**Catamaran survey surface drone**

**Who needs it and why**
- Harbour offices and survey firms chart lakes, rivers and basins too shallow or too dirty for a crewed launch.
- They want a twin-hull, battery-driven boat that two people launch from a bank.

**Size and mass**
- At most 1.5 m long and 1.05 m wide
- At most 35 kg without payload
- Draught at most 250 mm, loaded

**Work**
- 2.5 hours at an average of 100 W from a 12 V supply, with a quarter of the charge left
- Surveys at 1 m/s, reaches 1.5 m/s, and turns on the spot
- Every depth tied to its position without a heading correction
- Forward picture, and control from shore at 400 m

**Must carry**
- Survey antenna with 5/8-11 UNC thread
- Echo sounder, 60 mm across
- Side-scan sonar, 300 mm long and 42 mm across, with a clear view to both sides
- 5 kg of customer's sensors on four M6 screws in a 200 mm square, with 12 V, 1 A and Ethernet

**Handling and safety**
- Can be set ashore without resting on its sensors
- Withstands 100 N sideways at its lowest point
- One stop control, which works however a flat hand strikes it, cuts all drive; releasing it restarts nothing
- Batteries exchanged at the waterside in ten minutes; overnight charging without opening the boat

**Environment**
- Fresh and harbour water, weed, floating line
- Electrics to IP65
- Skin reaches 50 °C in the sun

**Making it**
- 50 boats a year
- We are a small builder of survey instruments. Two people assemble the boats, and the volume does not justify hardened production moulds.

## Design

**What the numbers ask for**

The loaded boat may weigh 35 kg if I aim at 30 kg empty. The worst load on the frame comes when a wave carries all of it on one hull: 35 × 9.81 = 343 N. The other hard load is 100 N sideways at the lowest point.

A run of 2.5 h at 100 W takes 250 Wh, and with a quarter left the batteries must hold 333 Wh.

**Two hulls, two propellers**

The hulls stand 720 mm apart, with a thruster under each stern. One central propeller with a rudder would be simpler, but it cannot turn the boat without also driving it forward. Two opposed thrusts of 38 N, my estimate for full power, give up to 38 × 0.72 = 27 N m of turning couple.

The batteries could share the electronics case. That would lift 5.2 kg by about 200 mm and raise the boat's centre of mass by some 35 mm. They go low in the hulls, each pair in the same hull as its motor.

**Sounder under antenna**

With the antenna on the case, 584 mm behind the sounder, a 5° heading error would shift each depth by 51 mm. So both share one upright 5/8 inch stainless bar at the bow. Turning the boat then shifts nothing. Roll still does: 301 mm between antenna base and sounder face gives 26 mm at 5°, which the inertial sensors must correct.

The bar slides 155 mm in a milled clamp, and a 10 mm rod beside it stops it from turning. The side-scan hangs on two struts through the boom. At work its axis lies 17 mm below the keels, so level rays pass under both hulls. It rises by 80 mm for landing, since 40 mm would leave it only 2 mm above the keels.

**Hulls that can be opened**

Each hull is rotomoulded HDPE with a 4 mm wall. Two formed halves would need a long seam kept watertight. Rotomoulding gives one closed skin from a simple mould, and inserts and frames can be welded to it. It asks for rounded edges, and for end walls in the deck bays that open by 3°, because the plastic shrinks onto the mould there.

The large deck covers are only fairings. Under each, a 30 mm coaming carries a flat 3 mm aluminium lid, whose 8 mm foam gasket is squeezed to 5 mm against spacers. HDPE outgrows aluminium: over the 206 mm from the middle screw to an end one, a rise of 35 K gives 206 × 35 × 0.000127 = 0.9 mm. One round hole locates the lid; the slots allow 1.25 mm each way.

**A frame on the hulls' inner sides**

Sawn 6063 tube and laser-cut 5052 plate are welded into one frame and powder-coated. Four front arms sweep forward and two wide rear arms go nearly straight out. They end on feet bolted to the hulls' inner sides, which leaves the decks free for the covers.

Seen from above, a front arm sweeps by 61.4°, so at worst its lever is 0.245 / cos 61.4° = 0.512 m, and the wave load makes 176 N m at its root. One 50 × 25 × 2 mm arm alone would see 176,000 / 1,960 = 90 MPa, above the roughly 65 MPa that 6063 keeps beside a weld; two sharing evenly would see 45 MPa. Their true share and the welds' fatigue must be worked out before release.

Each foot has six M6 screws in two rows 58 mm apart. The same load gives 343 × 104 / 58 = 615 N between the rows; with two feet on each hull, that is about 100 N a screw. The screw slots take up weld scatter and hull growth.

**Thrusters without a seal**

A flooded outrunner drives a 76 mm propeller directly. At 0.5 N m and 60 turns a second the shaft needs 188 W; the motor may draw 25 A at 12 V, or 300 W. A gearbox would add a seal and gain nothing. The stainless shaft runs in two polymer sleeves wetted by the water.

Propeller, nozzle, stator base and nose cone are sintered PA12. A hundred of each a year needs no mould, and the process makes vanes and blades in one piece. Rotor cap and shaft are turned from 316.

Nozzle and skeg hang on one 6 mm plate. The skeg, 10 mm aluminium, reaches 4 mm below the nozzle's lowest screw head. With 100 N at its tip the root sees 100 × 106 / 1,900 = 5.6 MPa, against some 65 MPa for welded 5052. The plate's screws stand in pairs; if the middle pair, nearest the load, took the whole moment, one insert would be pulled by 11,200 / 42 = 267 N.

**Power and the stop**

One 12.8 V, 10 Ah battery in each hull gives 256 × 0.75 / 100 = 1.9 h, which is too short, and its 20 A limit is below the motor's 25 A. Two in parallel give 512 Wh and 3.8 h. Each hull has a 30 A fuse, a contactor and a 35 A controller. Diodes on a power board let either hull feed the case.

An 86 mm red bar on the case lid pushes a locking switch. A bent wire keeps the bar level when it is struck at one end. The switch opens the return of both contactor coils, and a self-holding relay waits for a new command from shore after the bar is pulled out.

**Bought parts and wiring**

The electronics sit in a stock 400 × 280 × 170 mm waterproof case on rubber mounts. Batteries, motor parts, connectors, instruments and aerials are also bought. Each kind of multi-pole circuit has its own pole count and key outside, so its plug cannot enter another kind's socket. The two coaxial leads are alike, and so are the two hull leads, so these can still be swapped. Crossed hull leads would steer the boat the wrong way: each side needs its own key, and one coaxial lead another thread.

Hull sockets sit 45 mm above the unladen waterline, on an aluminium panel. The motor lead runs down the hull under a ramped guard that weed rides over. Wires to the drive plate have slack, so the plate lifts out with the stern lid.

**Building and servicing**

1. Weld the frame, and fit the hulls' inserts, coamings and foam.
2. Build panels, lids, batteries and thrusters on the bench, then load them into or onto the hulls.
3. Bolt the hulls to the frame; add sonars, antenna and camera.
4. Mount the case, fit its electronics and lid, and plug in the cables.

To change batteries, undo two lock screws and three thumb screws on each hull, pull the fuse and the negative lead off each battery, and lift it by its strap.

**Check against the brief**

- Length and width: met, 1,330 mm over the drain plugs and 929 mm over the rub strips.
- Mass: 30 kg by estimate, or 15 kg for each of two people; to be weighed.
- Draught: met by calculation. It is 205 mm empty, and 5 litres over about 0.44 m² of waterplane add 11 mm, so 216 mm.
- Endurance at 12 V: met by calculation, 3.8 h to the last quarter. At full throttle that falls to 384 / 600 = 0.6 h.
- Both speeds, turning and the 400 m link: to be tested.
- Depth tied to position: met for heading at level trim, since both instruments share one axis; 1° by the bow leaves 5 mm.
- Forward picture: met straight ahead. The survey antenna hides part of the view to starboard, from about 17° to 58° off the bow; unless the buyer agrees, the camera must move.
- Instrument fits: met. The side-scan's level view is clear of both keels.
- Payload: the M6 square and Ethernet are met; one rail alone would see under 3 MPa. The 1 A supply is to be tested, because its resettable fuse has little margin in a hot case; a larger one must be chosen for that heat.
- Setting ashore: met by calculation, with pole and side-scan raised. The side-scan then lies 42 mm above the keels and some 60 mm above flat ground, so it stays clear even where the skegs sink in up to the keels. A higher stone between the hulls can still touch it.
- 100 N sideways: the skeg has ample strength; the welded hull inserts are to be pull-tested.
- Stop: met by the circuit, and to be proved on every boat. The bar stands 5 mm proud and travels 3 mm, so a flat hand can press it home; blows at its ends are to be tried.
- Battery change: to be timed.
- Charging: met; 20 Ah at 4 A takes about 5 h through the capped socket.
- IP65, harbour water, weed and floating line: to be tested, including stainless screws against aluminium.
- Heat: met for the hold lids, 0.9 mm of growth against 1.25 mm of play, and by calculation for the thruster plates. There, 125 mm between screws could grow by 0.6 mm if the keel got as hot as the deck. Round holes alone would give 0.3 mm of play, and heat would strain the inserts that carry thruster and skeg. So only the middle pair is round and locates the plate; the front and rear pairs are lengthwise slots like the lids', with 1.3 mm each way. The plates are still to be tested hot. How hot the sealed case gets with about 22 W inside isn't worked out yet.
- Volume: met; only the hulls and covers need moulds.

Three other weak spots stay open. Full thrust presses on small sleeve flanges: 38 N on 59 mm² at 1.4 m/s makes 0.9 MPa m/s, several times what acetal bears dry. They need wider faces, and their wear life must be tested. The boat trims about 1° by the bow, by estimate, so weight must move aft. Each bow holds 4 litres of foam, far less than the 15 kg that a hull carries, so it will not hold up a flooded hull; more foam must go in.

design.py (build123d, millimetres) builds the pieces and their assembly, and ends with product, the parts list, where each made piece names the folder of its shop programs. Its other words: bodies: what moves as one, the first standing still; joins: how the copies of a body hold; joints: a tree, each at 0 in the pose drawn; after: joints that move first; holds_by: the pair that keeps a setting, or hand, or load; stops: copies that meet at the end of a range; loops: pins that close a linkage; cables: drawn only; order: each copy with the way it comes from, and how far; show: about six seconds of the product at work; along: threaded on before the wire is fixed; carries: the load of its use; yearly: how many are made in a year; spec: the ratings, loads, sizes and flows of such a product; drives: what moves each axis; tools: tool points with their payload; balances: it walks, flies, swims or balances. Part 1 of 4:

FILE: design.py
"""Catamaran survey drone. x to port, y aft, z up from the tips of the skegs; the waterline lies at z = 205."""

import math
from bisect import bisect
from collections import namedtuple
from functools import cache
from itertools import accumulate

from build123d import *


SIDES = (1, -1)  # port, starboard
UP, DOWN, FORE, AFT, PORT, STARBOARD = (0, 0, 1), (0, 0, -1), (0, -1, 0), (0, 1, 0), (1, 0, 0), (-1, 0, 0)
ON_BASE, HANGING = (Align.CENTER, Align.CENTER, Align.MIN), (Align.CENTER, Align.CENTER, Align.MAX)
CLEAR = {3: 3.4, 3.5: 4, 4: 4.5, 5: 5.5, 6: 6.6}  # clearance holes
PILOT = {2.9: 2.3, 3.5: 2.8}  # for thread-forming screws
PITCH = {3: 0.5, 4: 0.7, 6: 1, 10: 1.5}
WASHER = 1.6
COUNTERSINK = 6.8  # for ISO 10642 M3

# Hull: x counts outboard from its own centre line
HULL_X = 360
STEM_Y, TRANSOM_Y = -653, 653
KEEL_Z = 114
CROWN_Z = 320
HULL_WALL = 4
BOW_ARCS = [(40, 62), (220, 18), (2600, 10)]  # radius and angle of the gunwale's arcs, from the stem aft
STERN_RADIUS = 24
RISE_Y = -300  # ahead of this the lines rise to their height at the stem
STATIONS = (STEM_Y, -570, -470, -400, -300, -120, 200, TRANSOM_Y)
HULL_LINES = [  # height amidships and at the stem, set-back of stem and transom, per cent of the gunwale's breadth at each station
    (KEEL_Z, KEEL_Z, 215, 20, 36, 30, 32, 42, 50, 52, 46, 26),  # edge of the flat bottom
    (116, 116, 165, 8, 48, 44, 50, 62, 75, 79, 62, 31),
    (136, 140, 108, 0, 44, 44, 54, 76, 92, 96, 80, 34),  # bilge
    (178, 195, 64, 0, 42, 42, 52, 84, 98, 100, 99, 46),
    (210, 248, 30, 0, 46, 52, 74, 98, 101, 102, 102, 92),  # chine
    (232, 260, 18, 0, 66, 86, 96, 99, 101, 102, 102, 101),
    (254, 268, 6, 0, 92, 95, 96, 97, 97, 97, 97, 97),  # waist
    (270, 273, 0, 0, 100, 100, 100, 100, 100, 100, 100, 100),
    (280, 280, 0, 0, 100, 100, 100, 100, 100, 100, 100, 100),  # seat of the rub strip
    (296, 296, 0, 0, 100, 100, 100, 100, 100, 100, 100, 100),
    (306, 306, 0, 0, 100, 100, 100, 100, 100, 100, 100, 100),  # deck edge
    (311, 309, 14, 10, 86, 86, 87, 88, 88, 88, 88, 88),
    (317, 315, 60, 22, 58, 58, 58, 58, 58, 58, 58, 58),
    (CROWN_Z, CROWN_Z, 150, 36, 26, 26, 26, 26, 26, 26, 26, 26),
]
STRAKES, LINES_A_STRAKE = 12, 4
HATCH_BAY, STERN_BAY = (-428, 348), (425, 588)  # on the hull's centre line
LEDGE_Z, BAY_RADIUS = 255, 6  # the ledge shrinks away from the mould's core, and stays level for the coamings
BAY_DRAFT, BAY_SPREAD = 3, 5  # the end walls shrink onto the core, so each opens outboard, by 5 at the gunwale
DIP_Y, DIP, DIP_RADIUS = 292, 14, 12  # the hatch's side seam steps down before its aft end
SEAM = 3
COVER_Z = LEDGE_Z + SEAM
LOCK_X, FRONT_LOCK_Y, AFT_LOCK_Y, STERN_LOCK_Y = 74, -263, 200, 505
WEEPS, WEEP_D = [(30, -400, COVER_Z), (30, 325, COVER_Z - DIP)], 6  # drain the hatch's hollow ends
HOLLOW_X, HOLLOWS_Y, HOLLOW_Z, HOLLOW_LENGTH, HOLLOW_RADIUS = 58, (-198, 150), 326, 72, 17
SCALLOP_AT, SCALLOP_SLOPE = (-97, 556, 320), 18  # a like hollow in the inboard deck edge at the stern, open to the side
SLEEVE_D, SLEEVE_TOP, SLEEVE_RECESS_D, SLEEVE_RECESS, SLEEVE_CHAMFER = 16, 315, 11, 8, 0.5
LIMITER_D, LIMITER_BORE, LIMITER_HEAD_D, LIMITER_HEAD, LIMITER_PRESS = 8.5, 6.4, 10.8, 1, 0.08  # a steel tube in each sleeve takes the screw's pull
FRONT_BOLTS_Y, REAR_BOLTS_Y = (-295, -210, -125), (235, 295, 355)
BOLTS_Z, BOLT_MARGIN = (195, 253), 12  # both rows stand beside the pad's stiff flanks
PANEL_Y, PANEL_Z, PANEL_HEIGHT, PANEL_SCREWS_Y = (380, 600), 250, 48, (393, 497, 587)  # carries the hull's sockets and switch
FEED_Y, MOTOR_Y, SWITCH_Y, CHARGER_Y = 420, 455, 529, 561
PAD_X, PAD_DEPTH, PAD_RADIUS, PAD_FLANK = 104, 52, 12, 30
PADS = [(FRONT_BOLTS_Y, BOLTS_Z, BOLT_MARGIN), (REAR_BOLTS_Y, BOLTS_Z, BOLT_MARGIN), ((PANEL_Y[0] + PANEL_HEIGHT / 2, PANEL_Y[1] - PANEL_HEIGHT / 2), (PANEL_Z,), PANEL_HEIGHT / 2)]
DRAIN_Y, DRAIN_Z, DRAIN_PAD_D, DRAIN_PAD_DEPTH, DRAIN_FLANK = TRANSOM_Y + 3, 138, 32, 14, 16
INSERT_D, INSERT_LENGTH, INSERT_FLANGE = 11, 12, 2
BOSS_D, BOSS_FLANGE = 22, 3
STRIP_Z, STRIP_HEIGHT, STRIP_THICK, STRIP_RADIUS, STRIP_GAP = 290, 20, 7, 3, 0.08

# Inside a hull. The yellow covers are fairings; under each, a hold has a coaming and a sealed lid of its own
FOAM_Y = -340  # the bow is filled with foam ahead of this
Hold = namedtuple("Hold", "y length windows_y window_length screws_y lock_y")  # windows and screws count from its middle
BATTERY_HOLD = Hold(67, 432, (-103, 103), 164, (-206, 0, 206), AFT_LOCK_Y)
DRIVE_HOLD = Hold(506, 140, (0,), 96, (-60, 60), STERN_LOCK_Y)
HOLDS = {HATCH_BAY: BATTERY_HOLD, STERN_BAY: DRIVE_HOLD}
HOLD_X, WINDOW_WIDTH, WINDOW_RADIUS = 47, 72, 6
COAMING_WIDTH, COAMING_HEIGHT, COAMING_RADIUS, COAMING_HOLE_D, COAMING_HOLE = 82, 30, 8, 6, 13
GASKET_THICK, GASKET_GAP, GASKET_LIP, LID_SPACER_D = 8, 5, 4, 10  # spacers set the squeeze
PLATE_THICK, EAR_REACH, EAR_THICK = 3, 5, 2
HEAT_SLOT = 2  # HDPE outgrows aluminium by 0.9 between the battery lid's screws at 35 K from the shop's temperature
PANEL_GASKET, PANEL_GAP, PANEL_SPACER_D = 6, 4, 18  # spacers on the inserts' flanges set the squeeze
PANEL_X = PAD_X + PANEL_GAP + PLATE_THICK
Connector = namedtuple("Connector", "stud flange coupling insert contact contact_r ring opening")  # a round connector's diameters, and the way for its nut through the hull
SMALL_SHELL, POWER_SHELL = Connector(16, 20, 14, 10, 1, 2.6, 20, 25), Connector(22, 28, 22, 16, 3, 4.2, 28, 33)
STUD_FLAT, STUD_PLAY = 0.7, 0.3  # two flats key each stud in its hole
FITTINGS = {FEED_Y: SMALL_SHELL, MOTOR_Y: POWER_SHELL, SWITCH_Y: SMALL_SHELL, CHARGER_Y: SMALL_SHELL}
ELBOW_HEIGHT, ELBOW_D, ELBOW_TAIL = 30, 20, 33  # the motor's plug
RIM_Z = LEDGE_Z + COAMING_HEIGHT
HOLD_LID_Z = RIM_Z + GASKET_GAP
HOLD_TOP = HOLD_LID_Z + PLATE_THICK
LID_SHELF, COVER_PLAY = 4, 1.5  # the cover's inboard wall stands on the lid's shelf
HULL_VENT_Y = 220
RIVET_NUT_D, RIVET_NUT_FLANGE, RIVET_NUT_LENGTH = 9, 2, 18
SLEEVE_LENGTH, SHORT_SLEEVE_LENGTH = SLEEVE_TOP - LEDGE_Z - INSERT_FLANGE, SLEEVE_TOP - HOLD_TOP - RIVET_NUT_FLANGE
BATTERY, BATTERY_Z, BATTERIES_Y = (65, 151, 94), 178, [BATTERY_HOLD.y + y for y in BATTERY_HOLD.windows_y]
TAB_X, TAB_Y, TAB, BATTERY_FUSE, FUSE_END = 22, -62, (6.3, 10, 6), (11, 28, 9), 21
HANGER_WIDTH, HANGER_LENGTH, HANGER_SOLE, HANGER_THICK, HANGER_BEND, HANGER_PLAY = 40, 180, 50, 2, 2, 0.5
HANGER_HEIGHT = RIM_Z - BATTERY_Z + HANGER_THICK
STRAP_WIDTH, STRAP_THICK, STRAP_LOOP = 25, 1.5, (32, 7)
DRIVE_X, DRIVE_Z, DRIVE_PLATE_LENGTH, DRIVE_PLATE_FOOT = 34, 243, 84, 212  # the plate hangs under its lid, clear of the bilge
DRIVE_UNITS = {"Speed controller": ((0, 0), (36, 56, 14)), "Contactor": ((0, -21), (36, 32, 36)), "Fuse block": ((0, 21), (36, 36, 26))}

# Thruster: z runs aft from the stator base's front face, y is up
THRUSTER_Y = 530
HUB_R, HUB_WALL, CUP_LENGTH, WEB = 20, 3, 14, (6, 10)
TUBE_D, TUBE_END, TUBE_FLAT, STATOR_SPAN, STATOR_D = 11, 33, 5, (15, 32), 28
BUSH_D, BUSH_LENGTH, BUSH_FLANGE, BUSH_PRESS = 7, 5, 1, 0.05
COLLAR_D, COLLAR_WIDTH, END_PLAY = 10, 6, 0.2
COLLAR_Z = WEB[0] - BUSH_FLANGE - END_PLAY - COLLAR_WIDTH
SET_SCREW_ANGLE, SET_SCREW_LENGTH = 225, 3
AIR_GAP, MAGNET_THICK, MAGNET_WIDTH = 0.5, 1.3, 5  # the ring behind the magnets carries their flux
RING_D, RING_BORE, RING_END, BOND_PLAY = 35, STATOR_D + 2 * (AIR_GAP + MAGNET_THICK), 38, 0.06
CAP_BOSS_Z, CAP_FACE_Z, CAP_END = TUBE_END + BUSH_FLANGE, 35, 40
GUARD_RING_R, GUARD_RING_Z = (6.4, 7.9), -4  # keeps the motor's lead off the spinning collar
SHAFT_D, SHAFT_TIP, SHAFT_HEAD_D, SHAFT_HEAD = 5, -3, 7, 2
JOURNAL_PLAY, SEAT_PLAY = 0.1, 0.04  # the sleeves close by 0.03 as they are pressed in
CAP_SCREW_R, FLUSH_HOLE_D = 10, 4
PROPELLER_D, PROPELLER_PITCH, BLADES, BLADE_Z, PROPELLER_END = 76, 74, 3, 29, 43
BLADE_SECTIONS = [(17, 19, 3.4), (25, 25, 2.8), (32, 28, 2.2), (39, 24, 1.6)]  # radius, chord, thickness
NOZZLE_SPAN, NOZZLE_BORE_R, NOZZLE_R = (8, 56), 39, 48.5
TIP_R, TIP_WIDTH, TIP_SPAN, ARM_SCREW_Z, ARM_SCREW_R = (36, 45), 8, (9, 19), 14, 47.5
TIP_LEAD_IN = 0.6  # the tips sit snug in the nozzle, and the arms spring to take up the scatter
NOZZLE_PAD_R, NOZZLE_PAD_Z, NOZZLE_PAD_PITCH = 52, 33, 19
TAIL_SPAN, NOSE_LENGTH, NOSE_SCREW_R, NOSE_SCREW_Z = (44.5, 80), 28, 13.5, -4
LEAD_R, LEAD_D, LEAD_HOLE_D, LEAD_SLOT = 11.2, 6, 6.6, 10
CLIP_REACH, CLIP_WIDTH = 17, 12
BRACKET_THICK, BRACKET_SPINE, BRACKET_ARM, BRACKET_RADIUS = 6, 30, 22, 5
BRACKET_BOLTS = [(24, 365), (21, 490), (16, 615)]  # in pairs beside the bilges, to take the skeg's side loads
BRACKET_Z = KEEL_Z - INSERT_FLANGE - BRACKET_THICK
AXIS_Z = BRACKET_Z - NOZZLE_PAD_R
SKEG_THICK, SKEG_RADIUS, SKEG_ROOT_Y, SKEG_TIP_Y = 10, 8, (360, 474), (424, 451)
SKEG_TABS_Y, SKEG_TAB, SKEG_PLAY = (388, 446), 20, 0.2  # they locate it in the bracket for welding

# The motor's lead lies on the hull's inboard side, under a guard that weed rides over
CLIP_X, CLIP_Y = BRACKET_BOLTS[1]
LEAD_Y, CLIP_Z, LEAD_BEND = CLIP_Y + CLIP_REACH, BRACKET_Z - WASHER - LEAD_D / 2, 3 * LEAD_D
LEAD_CORNERS = [(-PANEL_X - ELBOW_HEIGHT, PANEL_Z), (-65, 171), (-39.5, CLIP_Z), (0, CLIP_Z), (0, AXIS_Z + LEAD_R)]
FAIRING_SPAN, FAIRING_CREST, FAIRING_WAY, FAIRING_WALL, FAIRING_LIP, FAIRING_GAP = (-24, 20), 14, 7, 2, 1.5, 0.8
FAIRING_TOP, FAIRING_SHOULDER, FAIRING_FOOT_X, FAIRING_SECTIONS = 240, 220, -34, 30
FAIRING_TAB, FAIRING_TAB_THICK = 14, 4
FAIRING_TOP_SCREW, FAIRING_FOOT_SCREW = (LEAD_Y - FAIRING_TAB, FAIRING_TOP - FAIRING_TAB / 2), (24, LEAD_Y + 16)  # y and z on the panel; x and y on the bracket

# Frame: tube sections are width, height and corner radius
TUBE_WALL, VENT_D, WELD_LAND = 2, 4, 4
RAIL, CRADLE_X, CRADLE_Y, CRADLE_Z = (30, 40, 3), 100, (-120, 335), 340
CRADLE_TOP, CRADLE_FRONT = CRADLE_Z + RAIL[1] / 2, CRADLE_Y[0] - RAIL[0] / 2
PAYLOAD_Y, PAYLOAD_Z, PAYLOAD_PITCH = sum(CRADLE_Y) / 2, CRADLE_Z - RAIL[1] / 2, 200  # four M6 under the rails, on a square of 200
THICK_PLATE = 6
FOOT_X = HULL_X - PAD_X - INSERT_FLANGE - THICK_PLATE
ARM_ROOT_X, ARM_ROOT_Z, ARM_DROOP = CRADLE_X + RAIL[0] / 2, 341, 25
FRONT_ARM, FRONT_SWEEP, FRONT_ARMS_Y = (50, 25, 10), -59, (-72, 78)
REAR_ARM, REAR_SWEEP, REAR_ARM_Y = (120, 25, 10), 10, 272
FOOT_Z, FOOT_RADIUS = (213, 303), 10
FOOT_LUG = 34  # reaches under water to each lower bolt
FOOT_SLOT = 4  # takes up the weldment's scatter and the hulls' growth with heat
FRONT_FOOT_Y, REAR_FOOT_Y = (-400, FRONT_BOLTS_Y[-1] + FOOT_LUG / 2), (REAR_BOLTS_Y[0] - FOOT_LUG / 2, REAR_BOLTS_Y[-1] + FOOT_LUG / 2)
CROSS_BAR_D, CROSS_BAR_Y, CROSS_BAR_Z = 20, -320, 250
BOOM, BOOM_Z, BOOM_TIP_Y = (30, 30, 3), 342, -466
BOOM_TOP, BOOM_UNDER = BOOM_Z + BOOM[1] / 2, BOOM_Z - BOOM[1] / 2
TIES_Y, TIE_WIDTH, TIE_THICK, SOUNDER_LEAD_AT = (-285, -350), 4.8, 1.2, (-9, BOOM_TOP + 2.6)
HEAD_WIDTH, HEAD_THICK, HEAD_Z = 52, 10, (280, 362)
LUG_SIZE, ISOLATOR_X, ISOLATORS_Y, ISOLATOR_HEIGHT = (34, 40), 68, (-80, 238), 20
ISOLATOR_STUD, ISOLATOR_SOCKET, LUG_TOP = 10, 8, CRADLE_TOP - 8
AERIAL_AT, AERIAL_RISE, AERIAL_LUG, AERIAL_LENGTH = (-98, CRADLE_FRONT - 18, 346), 24, (36, 28), 140

# Sounder pole, side-scan sonar and camera
POLE_Y, POLE_D, POLE_TOP = -505, 15.875, 392  # 5/8 inch bar
ANTENNA_THREAD, ANTENNA_PITCH = 28, 25.4 / 11  # 5/8-11 UNC survey mount
ANTENNA_GRIP, ANTENNA_BORE, JAM_NUT = 16, 19, 9.5
POLE_STUD_D, POLE_STUD = 10, 14
CAP_D, CAP_THICK, CAP_TOP, CAP_CHAMFER, CAP_RECESS_D, CAP_RECESS = 64, 15, 125, 2, 8, 5
TRANSDUCER_D, TRANSDUCER_HEIGHT, TRANSDUCER_SCREW_R = 60, 35, 23
GUIDE_X = -22
STRUT_D, STRUT_LENGTH, STRUT_STUD, STRUT_TAP, STRUT_CHAMFER = 10, 203, 12, 14, 0.5
STRUTS_Y, STRUT_HOLE = (-240, -150), 11  # the side-scan's struts slide through the boom
SONAR_STRUT_LENGTH, SONAR_UP = 236, 80  # at work it looks out under the keels; raised, it lies above them
STRUT_FOOT_Z = BOOM_TOP - SONAR_STRUT_LENGTH
SIDE_SCAN_LENGTH, SIDE_SCAN_D, SIDE_SCAN_Y = 300, 42, sum(STRUTS_Y) / 2
SONAR_CLAMP, SONAR_BORE, BOOM_NUT_PITCH, BOOM_NUT_SINK = (30, 110, 20), 10.2, 40, 18
SONAR_CLAMP_Z = BOOM_UNDER - SONAR_CLAMP[2] / 2
STOP_COLLAR, STOP_COLLAR_SCREW = (20, 10), 5
CLAMP_X, CLAMP_FRONT, CLAMP_Z, CLAMP_RADIUS = (-32, 22), -17, (280, 328), 6
CLAMP_BACK = BOOM_TIP_Y - HEAD_THICK - POLE_Y
CLAMP_BORE, GUIDE_BORE, CLAMP_BOLTS_X = 16, 10.5, (-14, 6)
CLAMP_MID, CLAMP_HEIGHT = sum(CLAMP_Z) / 2, CLAMP_Z[1] - CLAMP_Z[0]
CLAMP_TAP, KNOB_STUD, CLAMP_LEAD_IN = 14, 16, 0.5
POLE_LENGTH, POLE_CHAMFER, POLE_RELIEF_D, POLE_RELIEF = POLE_TOP - CAP_TOP, 1.5, 12.8, 4
ANTENNA_D, ANTENNA_Z, ANTENNA_SOCKET = 150, POLE_TOP - ANTENNA_GRIP, (-58, 0, 8)
CAMERA_X, SHELF_Z = 128, 325
CAMERA_Z = SHELF_Z + THICK_PLATE
CAMERA_R, CAMERA_HEIGHT, CAMERA_WALL, DOME_R = 61, 54, 3, 38
CAMERA_BASE, CAMERA_SCREW_R, CAMERA_SCREW_ANGLE, CAMERA_GLAND_Y, CAMERA_GLAND_Z, CAMERA_GLAND_WALL = 5, 51, 30, 62, 23, 4
CAMERA_MOUTH_R, CAMERA_FLANGE, CAMERA_GASKET, CAMERA_GASKET_GAP = 45, 4, 5, 3.4
LENS_Z, UPRIGHT_Y, UPRIGHT_THICK, LENS_SCREW_X = 64, 10, 4, 8

# Case: a stock waterproof case, bought drilled; z = 0 is the joint between body and lid
CASE_Y, CASE_WIDTH, CASE_LENGTH, CASE_RADIUS, BODY_DEPTH, LID_HEIGHT = 79, 264, 386, 28, 114, 56
CASE_Z = LUG_TOP + ISOLATOR_HEIGHT + BODY_DEPTH
CASE_WALL, CASE_DRAFT, BODY_EDGE, LID_EDGE = 3.5, 1.5, 12, 17
FLANGE, SKIRT_DEPTH, SKIRT_WALL, LID_FLANGE, LID_BLEND = 7, 9, 2.5, 6, 2.5
RIB_X, RIB_THICK, RIB_DRAFT, RIB_PAIRS_Y, RIB_PITCH = 153, 4.4, 0.6, (-122, 122), 48
HINGE_RIB_PITCH = RIB_PITCH - 2 * (RIB_THICK + 0.3)
END_RIBS = [(-90, 28), (44, 4), (76, 4)]  # middle and width: a pillar on the hinge side, two ribs on the other
HINGE_X, KNUCKLE_R, LID_SWING, PIN_D, PIN_LENGTH = -147, 7, 100, 5, 55
LID_STOPS_Y, LID_STOP_THICK, LID_TAIL = (-60, -20, 20, 60), 4, 14
LID_GAP = 1.4  # the shut lid floats on its seal
LATCH_X, LATCH_Z, LATCH_WIDTH, LATCH_SWING, LATCH_HEEL = 143, -96, 43, 30, (-7.2, -18)
LATCH_BLADE, BLADE_WIDTH = (1, 4.5), 41  # its inner and outer face count from the pin
HOOK_WIDTH, HOOK_LAND, HOOK_REACH, HOOK_RAMP = 31, 2, 10, 25
FINGER_WIDTH, FINGER_LENGTH, SNAP_Z, SNAP, SNAP_RAMP = 3, 21, (9, 15), 0.6, 25
SEAL_D, SEAL_OUT, SEAL_GROOVE, SEAL_DEPTH, TONGUE_WIDTH, TONGUE_HEIGHT = 5, 1.5, 5, 3.2, 2.6, 1.2
FRONT_SOCKETS, SOCKET_FLANGE = [(-46, -75), (-18, -82), (20, -85)], 24  # sounder, camera, side-scan
COAX_SOCKETS = [(-20, -35), (18, -41)]  # survey antenna, remote control
REAR_SOCKETS = [(60, -44), (-60, -44), (0, -44)]  # port hull, starboard hull, payload
CASE_VENT_AT = (0, -80)
CONNECTORS = {  # poles, amperes and the key's angle: no plug enters another circuit's socket
    "Feed": (6, 5, 0), "Motor": (3, 30, 50), "Charging": (2, 5, 100), "Sounder": (4, 2, 150), "Camera": (8, 2, 200), "Side-scan": (5, 2, 250), "Payload": (7, 5, 300),
}
WHIP_Y, WHIP_LENGTH, MAST_Y, MAST_D = -164, 315, 160, 20
MAST_LENGTH = 470
RADIO_Y, RADIO_SIZE, RADIO_RADIUS, RADIO_DRAFT, RADIO_WALL = 6, (66, 266, 38), 22, 12, 3
RADIO_SCREWS, RADIO_LEAD_D = [(x, y) for x in (-17, 17) for y in (-105, 105)], 12
RADIO_BOSS_D, RADIO_GASKET, RADIO_GASKET_GAP, RADIO_GASKET_OUT = 8, 4, 2.7, 1
AERIAL_PLATE = (60, 346)
MODEM_Y, MODEM, MODEM_Z = -58, (26, 56, 14), 26
STOP_Z, STOP_TRAVEL, STOP_PROUD, STOP_BAR, GUARD, GUARD_SCREW_Y = 27, 3, 5, (86, 20, 9), (160, 36, 18), 62
STOP_SPARE, STOP_PLAY, GRIP_WIDTH, GRIP_Z = 1, 0.4, 28, 8  # fingers reach the bar through two notches to pull it out
WIRE_D, WIRE_PLAY, WIRE_BEND, WIRE_X, WIRE_ARM, WIRE_Y, WIRE_TIP_Z = 3, 0.2, 4.5, 40, 16, -13.5, 8  # the stabiliser keeps the bar level
FORK_X, FORK_Y, FORK_FLOOR_Y = (26, 34), (-2, 8), 3
POST_HEIGHT, POSTS = 11, [(x, y) for x in (-100, 100) for y in (-130, 130)]
DECK_Z, DECK_SIZE = CASE_WALL - BODY_DEPTH + POST_HEIGHT, (224, 300)
CASE_UNITS = {  # place and size on the electronics plate
    "Sonar unit": ((-42, -88), (84, 90, 32)), "Survey receiver": ((56, -82), (60, 80, 24)), "Computer": ((-46, 14), (90, 84, 30)),
    "Autopilot": ((66, 14), (44, 82, 16)), "Control receiver": ((66, 96), (24, 44, 14)),
}
BOARD_AT, BOARD_SIZE, BOARD_THICK, BOARD_HOLE_D, SPACER = (-28, 106), (132, 80), 1.6, 3.2, 8
BOARD_HOLES = [(x * (BOARD_SIZE[0] / 2 - 5), y * (BOARD_SIZE[1] / 2 - 5)) for x in (-1, 1) for y in (-1, 1)]
BOARD_PLUGS = {"J1": (14, 29), "J2": (-28, 29), "J3": (-57, 14), "J4": (59, 0), "J5": (-6, -30), "J6": (-26, -30), "J7": (-46, -30)}


# Places
def facing(at, way):
    """A place whose z axis points along way."""
    return Location(Plane(origin=at, z_dir=way))


def on_hull(side, at, way=UP, out=0):
    """The place on either hull for a point of the port hull, lifted by out along way."""
    x, y, z = Vector(at) + Vector(way) * out
    return facing((side * (HULL_X + x), y, z), (side * way[0], way[1], way[2]))


def on_panel(side, y):
    """The place of a fitting on either hull's panel; its x axis points aft."""
    return Location(Plane(origin=(side * (HULL_X - PANEL_X), y, PANEL_Z), x_dir=AFT, z_dir=(-side, 0, 0)))


def on_case_wall(way, across, z):
    """The plane on the case's drafted wall that looks along way."""
    lean = math.copysign(math.tan(math.radians(CASE_DRAFT)), z)
    half = (CASE_WIDTH if way[0] else CASE_LENGTH) / 2 - lean * z
    along = Vector(AFT if way[0] else PORT)
    return Plane(origin=Vector(way) * half + along * across + Vector(0, 0, z), x_dir=along, z_dir=Vector(way) + Vector(0, 0, lean))


def ring_of(radius, count, start=0):
    return [(radius * math.cos(a), radius * math.sin(a)) for a in (math.radians(start + 360 * k / count) for k in range(count))]


def ears_of(units):
    return [(x + way * (size[0] / 2 + EAR_REACH), y) for (x, y), size in units.values() for way in (-1, 1)]


FOOT_BOLTS = [((-PAD_X, y, z), STARBOARD) for y in FRONT_BOLTS_Y + REAR_BOLTS_Y for z in BOLTS_Z]
FRONT_LOCK, LID_LOCKS = ((LOCK_X, FRONT_LOCK_Y, LEDGE_Z), UP), [((LOCK_X, hold.lock_y, HOLD_TOP), UP) for hold in HOLDS.values()]
LID_SCREWS = [((HOLD_X, hold.y + y, RIM_Z), UP) for hold in HOLDS.values() for y in hold.screws_y]
PANEL_BOLTS = [((-PAD_X, y, PANEL_Z), STARBOARD) for y in PANEL_SCREWS_Y]
THRUSTER_BOLTS = [((way * x, y, KEEL_Z), DOWN) for x, y in BRACKET_BOLTS for way in (-1, 1)]
CLIP_BOLT = ((-CLIP_X, CLIP_Y, KEEL_Z), DOWN)
FAIRING_SCREWS = [((-PANEL_X, *FAIRING_TOP_SCREW), STARBOARD), ((-FAIRING_FOOT_SCREW[0], FAIRING_FOOT_SCREW[1], BRACKET_Z), DOWN)]
INSERTS = [*FOOT_BOLTS, *PANEL_BOLTS, FRONT_LOCK, *THRUSTER_BOLTS]
HULL_VENT, DRAIN = ((HOLD_X, HULL_VENT_Y, HOLD_TOP), UP), ((0, DRAIN_Y, DRAIN_Z), AFT)
HULL_HOLES = [*((place, INSERT_D) for place in INSERTS), (DRAIN, BOSS_D), *((((-PAD_X, y, PANEL_Z), STARBOARD), shell.opening) for y, shell in FITTINGS.items())]
BOOM_NUTS_Y = (SIDE_SCAN_Y - BOOM_NUT_PITCH / 2, SIDE_SCAN_Y + BOOM_NUT_PITCH / 2)
PAYLOAD_NUTS_Y = (PAYLOAD_Y - PAYLOAD_PITCH / 2, PAYLOAD_Y + PAYLOAD_PITCH / 2)
NOZZLE_INSERTS = [(x * NOZZLE_PAD_PITCH / 2, NOZZLE_PAD_Z + z * NOZZLE_PAD_PITCH / 2) for x in (-1, 1) for z in (-1, 1)]
ARM_SCREWS = [facing((x, y, ARM_SCREW_Z), (x, y, 0)) for x, y in ring_of(ARM_SCREW_R, 4)]
ISOLATORS = [(side * ISOLATOR_X, y) for side in SIDES for y in ISOLATORS_Y]
CAMERA_SCREWS = ring_of(CAMERA_SCREW_R, 3, CAMERA_SCREW_ANGLE)
TRANSDUCER_SCREWS = ring_of(TRANSDUCER_SCREW_R, 4, 45)
WALL_SOCKETS = [on_case_wall(FORE, *at) for at in FRONT_SOCKETS] + [on_case_wall(AFT, *at) for at in REAR_SOCKETS]
WALL_COAX = [on_case_wall(FORE, *at) for at in COAX_SOCKETS]
STOP_WALL, VENT_WALL = on_case_wall(PORT, 0, STOP_Z), on_case_wall(AFT, *CASE_VENT_AT)


def half_section(*points):
    """A sketch of (radius, z) points, to be turned about z."""
    with BuildSketch(Plane.XZ) as sketch:
        Polygon(*points, align=None)
    return sketch.sketch


def outline(plane, points, radius=0):
    with BuildSketch(plane) as sketch:
        Polygon(*points, align=None)
        if radius:
            fillet(sketch.vertices(), radius)
    return sketch.sketch


def keyed_stud(d, play=0):
    """A panel fitting's thread with its two flats; with play, the hole that takes it."""
    with BuildSketch() as sketch:
        Circle((d + play) / 2)
        Rectangle(2 * d, d + play - 2 * STUD_FLAT, mode=Mode.INTERSECT)
    return sketch.sketch


def growing_holes(places, d):
    """Screw holes along x of a plate on HDPE: the one nearest the middle locates it, and the others are slots."""
    datum = min(places, key=lambda x: abs(x - (places[0] + places[-1]) / 2))
    with BuildSketch() as sketch:
        with Locations((datum, 0)):
            Circle(d / 2)
        with Locations(*[(x, 0) for x in places if x != datum]):
            SlotCenterToCenter(HEAT_SLOT, d)
    return sketch.sketch


def tapped_hole(d, depth):
    """A blind thread from z = 0 down, with the tap drill's run-out and point."""
    core, drilled = (d - PITCH[d]) / 2, depth + 3 * PITCH[d]
    with BuildPart() as hole:
        revolve(half_section((0, 0), (d / 2, 0), (d / 2, -depth), (core, -depth), (core, -drilled), (0, -drilled - 0.6 * core)), Axis.Z)
    return hole.part


# Hulls
def faired(rows, times):
    """Rounds the corners of a run of rows."""
    for _ in range(times):
        cut = [[a + (b - a) * t for a, b in zip(p, q)] for p, q in zip(rows, rows[1:]) for t in (0.25, 0.75)]
        rows = [rows[0], *cut[1:-1], rows[-1]]
    return rows


def read_off(rows, value):
    k = min(max(bisect([row[0] for row in rows], value), 1), len(rows) - 1)
    a, b = rows[k - 1], rows[k]
    return [p + (q - p) * (value - a[0]) / (b[0] - a[0]) for p, q in zip(a[1:], b[1:])]


def gunwale(out=0):
    """The edges of the outboard gunwale in plan, from the stem to the transom's middle."""
    edges, at, way = [], Vector(0, STEM_Y - out), Vector(PORT)
    with BuildLine():
        for radius, angle in BOW_ARCS:
            edges.append(JernArc(at, way, radius + out, angle))
            at, way = edges[-1] @ 1, edges[-1] % 1
        edges.append(Line(at, (at.X, TRANSOM_Y - STERN_RADIUS)))
        edges.append(JernArc(edges[-1] @ 1, AFT, STERN_RADIUS + out, 90))
        edges.append(Line(edges[-1] @ 1, (0, TRANSOM_Y + out)))
    return [edge.edge() for edge in edges]


GUNWALE_STEPS = (4, 3, 9, 7, 4, 3)  # steps between points on each edge of the gunwale


def hull_line(z, stem_z, stem, transom, *shares):
    """Carries points of the gunwale to one of the hull's lines."""
    breadths = faired(list(zip(STATIONS, shares)), 4)

    def carried(p):
        rise = max((p.Y - RISE_Y) / (STEM_Y - RISE_Y), 0)
        return Vector(p.X * read_off(breadths, p.Y)[0] / 100, p.Y + (stem if p.Y < 0 else -transom) * (p.Y / STEM_Y) ** 2, z + (stem_z - z) * rise ** 2 * (3 - 2 * rise))
    return carried


@cache
def hull_net():
    """Points and their headings for each line from keel to crown, at even steps of girth, and each edge of the gunwale."""
    rows = faired(HULL_LINES, 4)
    girth = [0, *accumulate(math.hypot(b[0] - a[0], b[-3] - a[-3]) for a, b in zip(rows, rows[1:]))]
    table, count = [[g, *row] for g, row in zip(girth, rows)], STRAKES * LINES_A_STRAKE
    plan = [[(edge @ (k / steps), edge % (k / steps)) for k in range(steps + 1)] for edge, steps in zip(gunwale(), GUNWALE_STEPS)]
    lines = [hull_line(*read_off(table, girth[-1] * k / count)) for k in range(count + 1)]
    return [[[(line(p), (line(p + way) - line(p - way)).normalized()) for p, way in span] for span in plan] for line in lines]


@cache
def hull_skin(inset=0):
    """The hull's smooth body, lofted strake by strake; with inset, the room inside a wall so thick."""
    net, lines = hull_net(), []
    for k, line in enumerate(net):
        flat, edges = {0: Vector(UP), len(net) - 1: Vector(DOWN)}.get(k), []
        for span, below, above in zip(line, net[max(k - 1, 0)], net[min(k + 1, len(net) - 1)]):
            points = [p + (flat or (high[0] - low[0]).cross(way).normalized()) * inset for (p, way), low, high in zip(span, below, above)]
            paces = [span[0][1] * (points[1] - points[0]).length, span[-1][1] * (points[-1] - points[-2]).length]
            edges.append(Edge.make_spline(points, paces, parameters=list(range(len(points))), scale=False))
        lines.append(Wire(edges))
    side = [face for k in range(0, len(lines) - 1, LINES_A_STRAKE) for face in Shell.make_loft(lines[k:k + LINES_A_STRAKE + 1]).faces()]
    flats = [Face(Wire([*line.edges(), *line.mirror(Plane.YZ).edges()])) for line in (lines[0], lines[-1])]
    return Solid(Shell([*side, *(face.mirror(Plane.YZ) for face in side), *flats]))


def bay_block(bay, out, radius):
    """A block with round edges and drafted ends that takes in the outboard deck edge over a bay, grown by out."""
    (start, end), top, draft = bay, 1.5 * CROWN_Z, math.radians(BAY_DRAFT)
    fore, aft = start - 3 * BAY_SPREAD, end + 3 * BAY_SPREAD
    dip = [(DIP_Y, LEDGE_Z), (DIP_Y + DIP, LEDGE_Z - DIP), (aft, LEDGE_Z - DIP)] if start < DIP_Y < end else []
    with BuildPart() as block:
        with BuildSketch(Plane.YZ.offset(-out)) as sketch:
            Polygon((fore, LEDGE_Z), *(dip or [(aft, LEDGE_Z)]), (aft, top), (fore, top), align=None)
            offset(amount=out, kind=Kind.INTERSECTION)
            if dip:
                fillet(sketch.vertices().sort_by_distance((DIP_Y, LEDGE_Z + DIP))[0], DIP_RADIUS - out)
        extrude(amount=HULL_X / 2)
        for y, way in ((start, 1), (end, -1)):
            split(bisect_by=Plane(origin=(0, y, 0), z_dir=(math.sin(draft), way * math.cos(draft), 0)).offset(-out))
        fillet(block.edges(), radius)
    return block.part


def pad(ys, zs, margin, inset):
    """A flat land on the inboard side, round a field of bolts or fittings."""
    flank = math.radians(PAD_FLANK)
    grow = PAD_DEPTH * math.tan(flank) - inset / math.cos(flank)
    with BuildPart() as land:
        with BuildSketch(Plane.YZ.offset(PAD_DEPTH - PAD_X)):
            with Locations(((ys[0] + ys[-1]) / 2, (zs[0] + zs[-1]) / 2)):
                RectangleRounded(ys[-1] - ys[0] + 2 * (margin + grow), zs[-1] - zs[0] + 2 * (margin + grow), PAD_RADIUS + grow)
        extrude(amount=inset - PAD_DEPTH, taper=PAD_FLANK)
    return land.part


@cache
def hull_body(inset=0):
    """The port hull as it fills its mould; with inset, its room."""
    with BuildPart() as body:
        add(hull_skin(inset))
        for field in PADS:
            add(pad(*field, inset))
        with Locations(facing((0, DRAIN_Y - inset, DRAIN_Z), FORE)):
            face = DRAIN_PAD_D / 2 - inset * math.tan(math.radians(45 - DRAIN_FLANK / 2))
            Cone(face, face + DRAIN_PAD_DEPTH * math.tan(math.radians(DRAIN_FLANK)), DRAIN_PAD_DEPTH, align=ON_BASE)
        for bay in HOLDS:
            add(bay_block(bay, inset, BAY_RADIUS + inset), mode=Mode.SUBTRACT)
        with BuildSketch(Plane(origin=SCALLOP_AT, x_dir=AFT, z_dir=Vector(PORT).rotate(Axis.Y, -SCALLOP_SLOPE))):
            SlotCenterToCenter(HOLLOW_LENGTH, 2 * (HOLLOW_RADIUS + inset))
        extrude(amount=PAD_X, both=True, mode=Mode.SUBTRACT)
    return body.part


def handed(part, side):
    with BuildPart() as piece:
        add(part if side > 0 else mirror(part, Plane.YZ, mode=Mode.PRIVATE))
    return piece.part


def hold_windows(hold, lip=0):
    with BuildSketch() as sketch:
        with Locations(*[(0, y) for y in hold.windows_y]):
            RectangleRounded(WINDOW_WIDTH - 2 * lip, hold.window_length, WINDOW_RADIUS)
    return sketch.sketch


def hold_plan(hold, out=0, shelf=0):
    """The coaming's outline, grown by out, and by shelf on its inboard side."""
    with BuildSketch() as sketch:
        with Locations((-shelf / 2, 0)):
            RectangleRounded(COAMING_WIDTH + 2 * out + shelf, hold.length + 2 * out, COAMING_RADIUS + out)
    return sketch.sketch


@cache
def make_port_hull():
    with BuildPart() as hull:
        add(hull_body())
        add(hull_body(HULL_WALL), mode=Mode.SUBTRACT)
        with BuildSketch(Plane.XY.offset(LEDGE_Z)):
            for hold in HOLDS.values():
                with Locations((HOLD_X, hold.y)):
                    add(hold_windows(hold))
        extrude(amount=HULL_WALL + 1, both=True, mode=Mode.SUBTRACT)
        for d in sorted({d for _, d in HULL_HOLES}):
            with Locations(*[facing(*place) for place, size in HULL_HOLES if size == d]):
                Hole(d / 2, HULL_WALL + 2)
    return hull.part


def make_starboard_hull():
    return handed(make_port_hull(), -1)


@cache
def cover_body(bay, inset=0):
    """The piece of the skin that fills a bay, as it fills its mould; with inset, its room."""
    with BuildPart() as body:
        add(hull_skin(inset))
        add(bay_block(bay, -SEAM - inset, BAY_RADIUS - inset), mode=Mode.INTERSECT)
        for y in (y for y in HOLLOWS_Y if bay[0] < y < bay[1]):
            with BuildSketch(Plane.XY.offset(HOLLOW_Z)) as hollow:
                with Locations((HOLLOW_X, y)):
                    SlotCenterToCenter(HOLLOW_LENGTH, 2 * (HOLLOW_RADIUS + inset), rotation=90)
                split(bisect_by=Plane.YZ.offset(HOLLOW_X))
            revolve(hollow.sketch, Axis((HOLLOW_X, y, HOLLOW_Z), AFT), mode=Mode.SUBTRACT)
    return body.part


def cover_holes(bay):
    """Place, diameter and depth of each hole that goes up into the cover of a bay."""
    locks = [((x, y, COVER_Z), SLEEVE_D, CROWN_Z - COVER_Z) for (x, y, _), _ in (FRONT_LOCK, *LID_LOCKS)]
    return [hole for hole in (*locks, *((at, WEEP_D, HULL_WALL + 1) for at in WEEPS)) if bay[0] < hole[0][1] < bay[1]]


def cover_notch(bay):
    """What the cover's underside and inboard wall lose, so that it drops straight over the hold"""
    with BuildSketch() as sketch:
        with Locations((HOLD_X, HOLDS[bay].y)):
            add(hold_plan(HOLDS[bay], COVER_PLAY, 3 * COAMING_RADIUS))
    return sketch.sketch


@cache
def port_cover(bay):
    with BuildPart() as cover:
        add(cover_body(bay))
        add(cover_body(bay, HULL_WALL), mode=Mode.SUBTRACT)
        with BuildSketch(Plane.XY.offset(HOLD_TOP)):
            add(cover_notch(bay))
        extrude(amount=LEDGE_Z - HOLD_TOP, mode=Mode.SUBTRACT)
        for at, d, depth in cover_holes(bay):
            with Locations(facing(at, DOWN)):
                Hole(d / 2, depth)
    return cover.part


def make_port_hatch():
    return port_cover(HATCH_BAY)


def make_starboard_hatch():
    return handed(port_cover(HATCH_BAY), -1)


def make_port_stern_cover():
    return port_cover(STERN_BAY)


def make_starboard_stern_cover():
    return handed(port_cover(STERN_BAY), -1)


def strip_edges(start, end):
    """The rub strip's centre line on the outboard side, between two values of y."""
    edges = []
    for edge in gunwale(STRIP_GAP + STRIP_THICK / 2):
        ys = [((edge @ (k / 200)).Y, k / 200) for k in range(201)]
        if ys[-1][0] > start and ys[0][0] < end:
            edges.append(edge.trim(read_off(ys, start)[0] if start > ys[0][0] else 0, read_off(ys, end)[0] if end < ys[-1][0] else 1))
    return edges


HATCH_SEAMS, STERN_SEAMS = ((start - BAY_SPREAD, end + BAY_SPREAD) for start, end in (HATCH_BAY, STERN_BAY))


def long_strip_path():
    """From the hatch round the bow, down the inboard side and round the transom to the stern cover."""
    inboard = [edge.mirror(Plane.YZ) for edge in strip_edges(2 * STEM_Y, 2 * TRANSOM_Y)]
    return Wire(strip_edges(2 * STEM_Y, HATCH_SEAMS[0] - 1) + inboard + strip_edges(STERN_SEAMS[1] + 1, 2 * TRANSOM_Y))


def hatch_strip_path():
    return Wire(strip_edges(HATCH_SEAMS[0] + SEAM, HATCH_SEAMS[1] - SEAM))


SHORT_STRIP_Y, COVER_STRIP_Y = (HATCH_SEAMS[1] + 1, STERN_SEAMS[0] - 1), (STERN_SEAMS[0] + SEAM, STERN_SEAMS[1] - SEAM)


def rub_strip(path):
    with BuildPart() as strip:
        with BuildSketch(Plane(origin=path @ 0, x_dir=UP, z_dir=path % 0)):
            RectangleRounded(STRIP_HEIGHT, STRIP_THICK, STRIP_RADIUS)
        sweep(path=path)
    return strip.part


def make_long_rub_strip():
    return rub_strip(long_strip_path())


def make_hatch_rub_strip():
    return rub_strip(hatch_strip_path())


def make_short_rub_strip():
    return rub_strip(Wire(strip_edges(*SHORT_STRIP_Y)))


def make_cover_rub_strip():
    return rub_strip(Wire(strip_edges(*COVER_STRIP_Y)))


def lock_sleeve(length):
    with BuildPart() as sleeve:
        Cylinder(SLEEVE_D / 2, length, align=ON_BASE)
        chamfer(sleeve.edges().filter_by(GeomType.CIRCLE).sort_by(Axis.Z)[-1], SLEEVE_CHAMFER)
        with Locations((0, 0, length)):
            CounterBoreHole(LIMITER_D / 2, SLEEVE_RECESS_D / 2, SLEEVE_RECESS + LIMITER_HEAD)
    return sleeve.part


def make_lock_sleeve():
    return lock_sleeve(SLEEVE_LENGTH)


def make_short_lock_sleeve():
    return lock_sleeve(SHORT_SLEEVE_LENGTH)


def hanger_plan(out=0):
    with BuildSketch() as sketch:
        RectangleRounded(HANGER_WIDTH + 2 * out, HANGER_LENGTH + 2 * out, WINDOW_RADIUS + out)
    return sketch.sketch


def coaming(hold, hangers_y=()):
    """Its rim is the flat face of the sheet; the hangers' flanges lie flush in it."""
    with BuildPart() as frame:
        with BuildSketch():
            add(hold_plan(hold))
            add(hold_windows(hold), mode=Mode.SUBTRACT)
        extrude(amount=-COAMING_HEIGHT)
        for y in hangers_y:
            with BuildSketch():
                with Locations((0, y)):
                    add(hanger_plan(HANGER_PLAY))
            extrude(amount=-HANGER_THICK, mode=Mode.SUBTRACT)
        with Locations(*[(0, y) for y in hold.screws_y]):
            Hole(COAMING_HOLE_D / 2, COAMING_HOLE)
    return frame.part


def make_coaming():
    return coaming(BATTERY_HOLD, BATTERY_HOLD.windows_y)


def make_stern_coaming():
    return coaming(DRIVE_HOLD)


def hold_gasket(hold):
    """Bonded under its lid; it surrounds each screw, too, and holds the spacer, so that this follows the screw along its slot."""
    with BuildPart() as gasket:
        with BuildSketch():
            add(hold_plan(hold))
            add(hold_windows(hold, GASKET_LIP), mode=Mode.SUBTRACT)
        extrude(amount=GASKET_THICK)
        with Locations(*[(0, y) for y in hold.screws_y]):
            Hole(LID_SPACER_D / 2 + 0.1)
    return gasket.part


def make_hatch_gasket():
    return hold_gasket(BATTERY_HOLD)


def make_stern_gasket():
    return hold_gasket(DRIVE_HOLD)


def hold_lid(hold, vents_y=()):
    """The starboard hull takes it turned over."""
    with BuildPart() as lid:
        extrude(hold_plan(hold, shelf=LID_SHELF), PLATE_THICK, dir=UP)
        extrude(growing_holes(hold.screws_y, CLEAR[5]).rotate(Axis.Z, 90), PLATE_THICK, dir=UP, mode=Mode.SUBTRACT)
        with Locations((LOCK_X - HOLD_X, hold.lock_y - hold.y)):
            Hole(RIVET_NUT_D / 2)
        for y in vents_y:
            with Locations((0, y - hold.y)):
                Hole(16.5 / 2)
    return lid.part


def make_hold_lid():
    return hold_lid(BATTERY_HOLD, [HULL_VENT_Y])


def make_stern_lid():
    return hold_lid(DRIVE_HOLD)


def make_bow_foam():
    with BuildPart() as foam:
        add(hull_body(HULL_WALL))
        split(bisect_by=Plane.XZ.offset(-FOAM_Y))
    return foam.part


def make_battery_hanger():
    """A stirrup that hangs in the coaming, and lifts straight out with its battery."""
    thick, wall, end = HANGER_THICK, BATTERY[1] / 2 + HANGER_BEND, HANGER_LENGTH / 2
    inside, outside = [(wall, thick), (wall + thick, HANGER_HEIGHT - thick)], [(wall + thick, 0), (wall, HANGER_HEIGHT)]
    with BuildPart() as hanger:
        with BuildSketch(Plane.YZ) as sketch:
            Polygon((0, 0), outside[0], inside[1], (end, HANGER_HEIGHT - thick), (end, HANGER_HEIGHT), outside[1], inside[0], (0, thick), align=None)
            for corners, radius in ((inside, HANGER_BEND), (outside, HANGER_BEND + thick)):
                fillet([v for v in sketch.vertices() if (round(v.X, 3), round(v.Y, 3)) in corners], radius)
            mirror(about=Plane.YZ)
        extrude(amount=HANGER_WIDTH, both=True)
        extrude(hanger_plan(), HANGER_HEIGHT, dir=UP, mode=Mode.INTERSECT)
        with BuildSketch():  # as wide as the battery, so that the strap grips both
            RectangleRounded(BATTERY[0], HANGER_SOLE, WINDOW_RADIUS)
        extrude(amount=thick)
    return hanger.part


def make_drive_plate():
    """x points down; its top edge is welded under the stern lid."""
    with BuildPart() as plate:
        with BuildSketch() as sketch:
            with Locations((DRIVE_Z - HOLD_LID_Z, 0)):
                Rectangle(HOLD_LID_Z - DRIVE_PLATE_FOOT, DRIVE_PLATE_LENGTH, align=(Align.MIN, Align.CENTER))
            fillet(sketch.vertices().group_by(Axis.X)[-1], COAMING_RADIUS)
        extrude(amount=PLATE_THICK)
        with Locations(*ears_of(DRIVE_UNITS)):
            Hole(3 / 2)
    return plate.part


def panel_plan():
    with BuildSketch() as sketch:
        with Locations((sum(PANEL_Y) / 2, 0)):
            RectangleRounded(PANEL_Y[1] - PANEL_Y[0], PANEL_HEIGHT, PAD_RADIUS)
    return sketch.sketch


PANEL_TAP = (FAIRING_TOP_SCREW[0], FAIRING_TOP_SCREW[1] - PANEL_Z)

def make_hull_panel():
    """x is the hull's y. Sockets and switch are keyed in it and nutted on the bench; either hull takes it."""
    with BuildPart() as panel:
        with BuildSketch():
            add(panel_plan())
            add(growing_holes(PANEL_SCREWS_Y, CLEAR[6]), mode=Mode.SUBTRACT)
            for y, shell in FITTINGS.items():
                with Locations((y, 0)):
                    add(keyed_stud(shell.stud, STUD_PLAY), mode=Mode.SUBTRACT)
        extrude(amount=PLATE_THICK)
        with Locations(PANEL_TAP):
            Hole(4 / 2)
    return panel.part


def make_panel_gasket():
    """Bonded behind the panel; it surrounds each nut and each screw on its own."""
    with BuildPart() as gasket:
        extrude(panel_plan(), PANEL_GASKET, dir=UP)
        for y, shell in FITTINGS.items():
            with Locations((y, 0)):
                Hole(shell.opening / 2)
        with Locations(*[(y, 0) for y in PANEL_SCREWS_Y]):
            Hole(PANEL_SPACER_D / 2 + 0.1)
        with Locations(PANEL_TAP):
            Hole(CLEAR[5] / 2)
    return gasket.part


def lead_path():
    """The motor's lead on the port hull: aft out of its plug, down the inboard side, through its clip, and aft into the nose cone."""
    plug, stator = (LEAD_CORNERS[0][0], MOTOR_Y + ELBOW_TAIL, PANEL_Z), (0, THRUSTER_Y + STATOR_SPAN[0], AXIS_Z + LEAD_R)
    with BuildLine() as path:
        FilletPolyline(plug, *((x, LEAD_Y, z) for x, z in LEAD_CORNERS), stator, radius=LEAD_BEND)
    return path.wire()


def fairing_section(at, way):
    """Square to the lead: a ramp from the hull fore and aft, and the lead's way between them."""
    plane = Plane(origin=at, x_dir=AFT, z_dir=way)
    sole = lambda y: min((p - at).dot(plane.y_dir) for p, _ in hull_skin().find_intersection_points(Axis(at + Vector(0, y, 0), plane.y_dir))) - FAIRING_GAP
    half, halves = FAIRING_WAY / 2, []
    for end, sign in zip(FAIRING_SPAN, (-1, 1)):
        halves.append([(sign * half, -half), (sign * half, sole(sign * half)), (end, sole(end)), (end, sole(end) - FAIRING_LIP), (sign * FAIRING_CREST / 2, -half - FAIRING_WALL)])
    return outline(plane, halves[0] + halves[1][::-1])


@cache
def make_port_lead_guard():
    """Covers the lead from the panel, above the water, to the clip under the thruster's bracket."""
    run = Wire([edge for edge in lead_path().edges() if edge.bounding_box().size.Y < FAIRING_GAP and edge.bounding_box().min.X < FAIRING_FOOT_X])
    stations = [k / FAIRING_SECTIONS for k in range(FAIRING_SECTIONS + 1)]
    down = math.copysign(1, (run @ 0 - run @ 1).Z)
    (top_y, top_z), (foot_x, foot_y) = FAIRING_TOP_SCREW, FAIRING_FOOT_SCREW
    with BuildPart() as guard:
        loft([fairing_section(run @ k, (run % k) * down) for k in stations])
        split(bisect_by=Plane.XY.offset(FAIRING_TOP), keep=Keep.BOTTOM)
        split(bisect_by=Plane.YZ.offset(FAIRING_FOOT_X), keep=Keep.BOTTOM)
        with Locations((-PANEL_X, LEAD_Y, FAIRING_SHOULDER)):  # it steps up on the panel
            Box(PAD_DEPTH, PAD_DEPTH, PAD_DEPTH, align=(Align.MIN, Align.CENTER, Align.MIN), mode=Mode.SUBTRACT)
        with Locations((-PANEL_X, top_y, top_z)):
            Box(FAIRING_TAB_THICK, FAIRING_TAB, FAIRING_TAB, align=(Align.MAX, Align.CENTER, Align.CENTER))
        with Locations((FAIRING_FOOT_X, foot_y, BRACKET_Z - FAIRING_TAB_THICK)):
            Box(FAIRING_TAB_THICK, FAIRING_TAB, FAIRING_TAB_THICK + BRACKET_THICK, align=(Align.MAX, Align.CENTER, Align.MIN))
            Box(FAIRING_TAB / 2 - foot_x - FAIRING_FOOT_X, FAIRING_TAB, FAIRING_TAB_THICK, align=(Align.MIN, Align.CENTER, Align.MIN))
        with Locations(*[facing(Vector(at) + Vector(way) * FAIRING_TAB_THICK, way) for at, way in FAIRING_SCREWS]):
            Hole(CLEAR[4] / 2, FAIRING_TAB_THICK + 1)
            Cylinder(4.5, ELBOW_HEIGHT, align=ON_BASE, mode=Mode.SUBTRACT)  # room for the head
    return guard.part


def make_starboard_lead_guard():
    return handed(make_port_lead_guard(), -1)


def make_skeg():
    """x and y are the hull's y and z; it is welded under the thruster's bracket."""
    with BuildPart() as skeg:
        with BuildSketch() as sketch:
            Polygon((SKEG_ROOT_Y[0], BRACKET_Z), (SKEG_TIP_Y[0], 0), (SKEG_TIP_Y[1], 0), (SKEG_ROOT_Y[1], BRACKET_Z), align=None)
            fillet(sketch.vertices().group_by(Axis.Y)[0], SKEG_RADIUS)
            with Locations(*[(y, BRACKET_Z) for y in SKEG_TABS_Y]):
                Rectangle(SKEG_TAB, BRACKET_THICK - 1, align=(Align.CENTER, Align.MIN))
        extrude(amount=SKEG_THICK)
    return skeg.part


# Thrusters
def make_stator_base():
    with BuildPart() as base:
        inner = HUB_R - HUB_WALL
        revolve(half_section((BUSH_D / 2, WEB[0]), (inner, WEB[0]), (inner, 0), (HUB_R, 0), (HUB_R, CUP_LENGTH), (inner, CUP_LENGTH), (inner, WEB[1]), (7, WEB[1]), (7, STATOR_SPAN[0]),
                             (TUBE_D / 2, STATOR_SPAN[0]), (TUBE_D / 2, TUBE_END - 0.5), (TUBE_D / 2 - 0.5, TUBE_END), (BUSH_D / 2, TUBE_END)), Axis.Z)
        revolve(half_section((GUARD_RING_R[0], GUARD_RING_Z), (GUARD_RING_R[1], GUARD_RING_Z), (GUARD_RING_R[1], WEB[0]), (GUARD_RING_R[0], WEB[0])), Axis.Z)
        with Locations((TUBE_FLAT, 0, STATOR_SPAN[0])):  # keys the stator
            Box(2, TUBE_D, TUBE_END, align=(Align.MIN, Align.CENTER, Align.MIN), mode=Mode.SUBTRACT)
        for angle in range(0, 360, 90):
            arm = Plane.YZ.rotated((0, 0, angle))
            for r, z, chord in ((HUB_R - 2, CUP_LENGTH / 2, 13), (TIP_R[0] + 1, ARM_SCREW_Z, 9)):
                with BuildSketch(arm.offset(r)):
                    with Locations((0, z)):
                        Ellipse(2.5, chord / 2)
            loft()
            with BuildSketch(arm.offset(TIP_R[0])):
                with Locations((0, sum(TIP_SPAN) / 2)):
                    RectangleRounded(TIP_WIDTH, TIP_SPAN[1] - TIP_SPAN[0], 1)
            extrude(amount=TIP_R[1] - TIP_R[0])
            chamfer(base.faces().sort_by(Axis((0, 0, 0), arm.z_dir))[-1].edges(), TIP_LEAD_IN)
        with Locations(*ARM_SCREWS):
            Hole(PILOT[2.9] / 2, 10.5)
        with Locations(*[(x, y, 1.5) for x, y in ring_of(NOSE_SCREW_R, 2)]):
            Cylinder(3.6, WEB[0], align=ON_BASE)
            Hole(PILOT[2.9] / 2, WEB[1])
        with Locations((0, LEAD_R, WEB[0])):
            Hole(LEAD_HOLE_D / 2, WEB[1] - WEB[0] + 0.5)
        with Locations(Rot(0, 0, SET_SCREW_ANGLE) * facing((HUB_R, 0, COLLAR_Z + COLLAR_WIDTH / 2), PORT)):  # way for the collar's key
            Hole(2.5, HUB_R - COLLAR_D / 2)
    return base.part


def cone_section(base_z, tip_z, radius):
    """Half of a full, round-tipped cone."""
    with BuildSketch(Plane.XZ) as sketch:
        with BuildLine():
            Bezier((radius, base_z), (radius, base_z + (tip_z - base_z) * 0.55), (radius * 0.3, tip_z), (0, tip_z))
            Polyline((0, tip_z), (0, base_z), (radius, base_z))
        make_face()
    return sketch.sketch


def make_nose_cone():
    with BuildPart() as nose:
        inner = HUB_R - HUB_WALL - 0.2
        revolve(cone_section(0, -NOSE_LENGTH, HUB_R), Axis.Z)
        Cylinder(inner, 1.5, align=ON_BASE)  # spigot
        revolve(cone_section(2, HUB_WALL - NOSE_LENGTH, inner - 1.5), Axis.Z, mode=Mode.SUBTRACT)
        with Locations(*[(x, y, 1.5) for x, y in ring_of(NOSE_SCREW_R, 2)]):
            Cylinder(3.2, 1.5 - NOSE_SCREW_Z, align=HANGING)
        with Locations(*[facing((x, y, NOSE_SCREW_Z), DOWN) for x, y in ring_of(NOSE_SCREW_R, 2)]):
            Hole(CLEAR[3] / 2, 6)
            Cylinder(3.1, NOSE_LENGTH, align=ON_BASE, mode=Mode.SUBTRACT)
        with BuildSketch(Plane.XZ):  # way for the motor's lead
            SlotOverall(2 * (NOSE_LENGTH - 2), LEAD_SLOT, rotation=90)
        extrude(amount=-HUB_R - 1, mode=Mode.SUBTRACT)
    return nose.part


def make_nozzle():
    front, back = NOZZLE_SPAN
    with BuildPart() as nozzle:
        with BuildSketch(Plane.XZ):
            with BuildLine():
                lip = RadiusArc((NOZZLE_R - 3.5, front), (NOZZLE_R, front + 3.5), -3.5)
                Polyline(lip @ 1, (NOZZLE_R, TIP_SPAN[1] + 3), (NOZZLE_BORE_R + 3.5, back), (NOZZLE_BORE_R + 1, back), (NOZZLE_BORE_R, 40), (NOZZLE_BORE_R, TIP_SPAN[1] + 1))
                TangentArc((NOZZLE_BORE_R, TIP_SPAN[1] + 1), lip @ 0, tangent=(0, -1))
            make_face()
        revolve(axis=Axis.Z)
        revolve(cone_section(*TAIL_SPAN, HUB_R), Axis.Z)
        with Locations((0, 0, TAIL_SPAN[0] + 6)):
            with PolarLocations((HUB_R + NOZZLE_BORE_R) / 2, 4, 45):
                Box(NOZZLE_BORE_R - HUB_R + 5, 2.5, 9)
        revolve(cone_section(TAIL_SPAN[0] - 1, TAIL_SPAN[1] - 4, HUB_R - HUB_WALL - 0.5), Axis.Z, mode=Mode.SUBTRACT)
        with BuildSketch(Plane.XZ.offset(-NOZZLE_PAD_R)):
            with Locations((0, NOZZLE_PAD_Z)):
                RectangleRounded(NOZZLE_PAD_PITCH + 10, NOZZLE_PAD_PITCH + 10, 5)
        extrude(amount=NOZZLE_PAD_R - NOZZLE_BORE_R - 1.5)
        with Locations(*[facing((x, NOZZLE_PAD_R, z), AFT) for x, z in NOZZLE_INSERTS]):
            Hole(2, 8)
        with Locations((0, 0, TIP_SPAN[1])):  # recesses for the arms' tips
            with PolarLocations(TIP_R[1], 4):
                Box(10, TIP_WIDTH + 0.4, TIP_SPAN[1], align=(Align.MAX, Align.CENTER, Align.MAX), mode=Mode.SUBTRACT)
        with Locations(*ARM_SCREWS):
            Hole(CLEAR[3] / 2, 4)
            Cylinder(3.2, 5, align=ON_BASE, mode=Mode.SUBTRACT)
    return nozzle.part
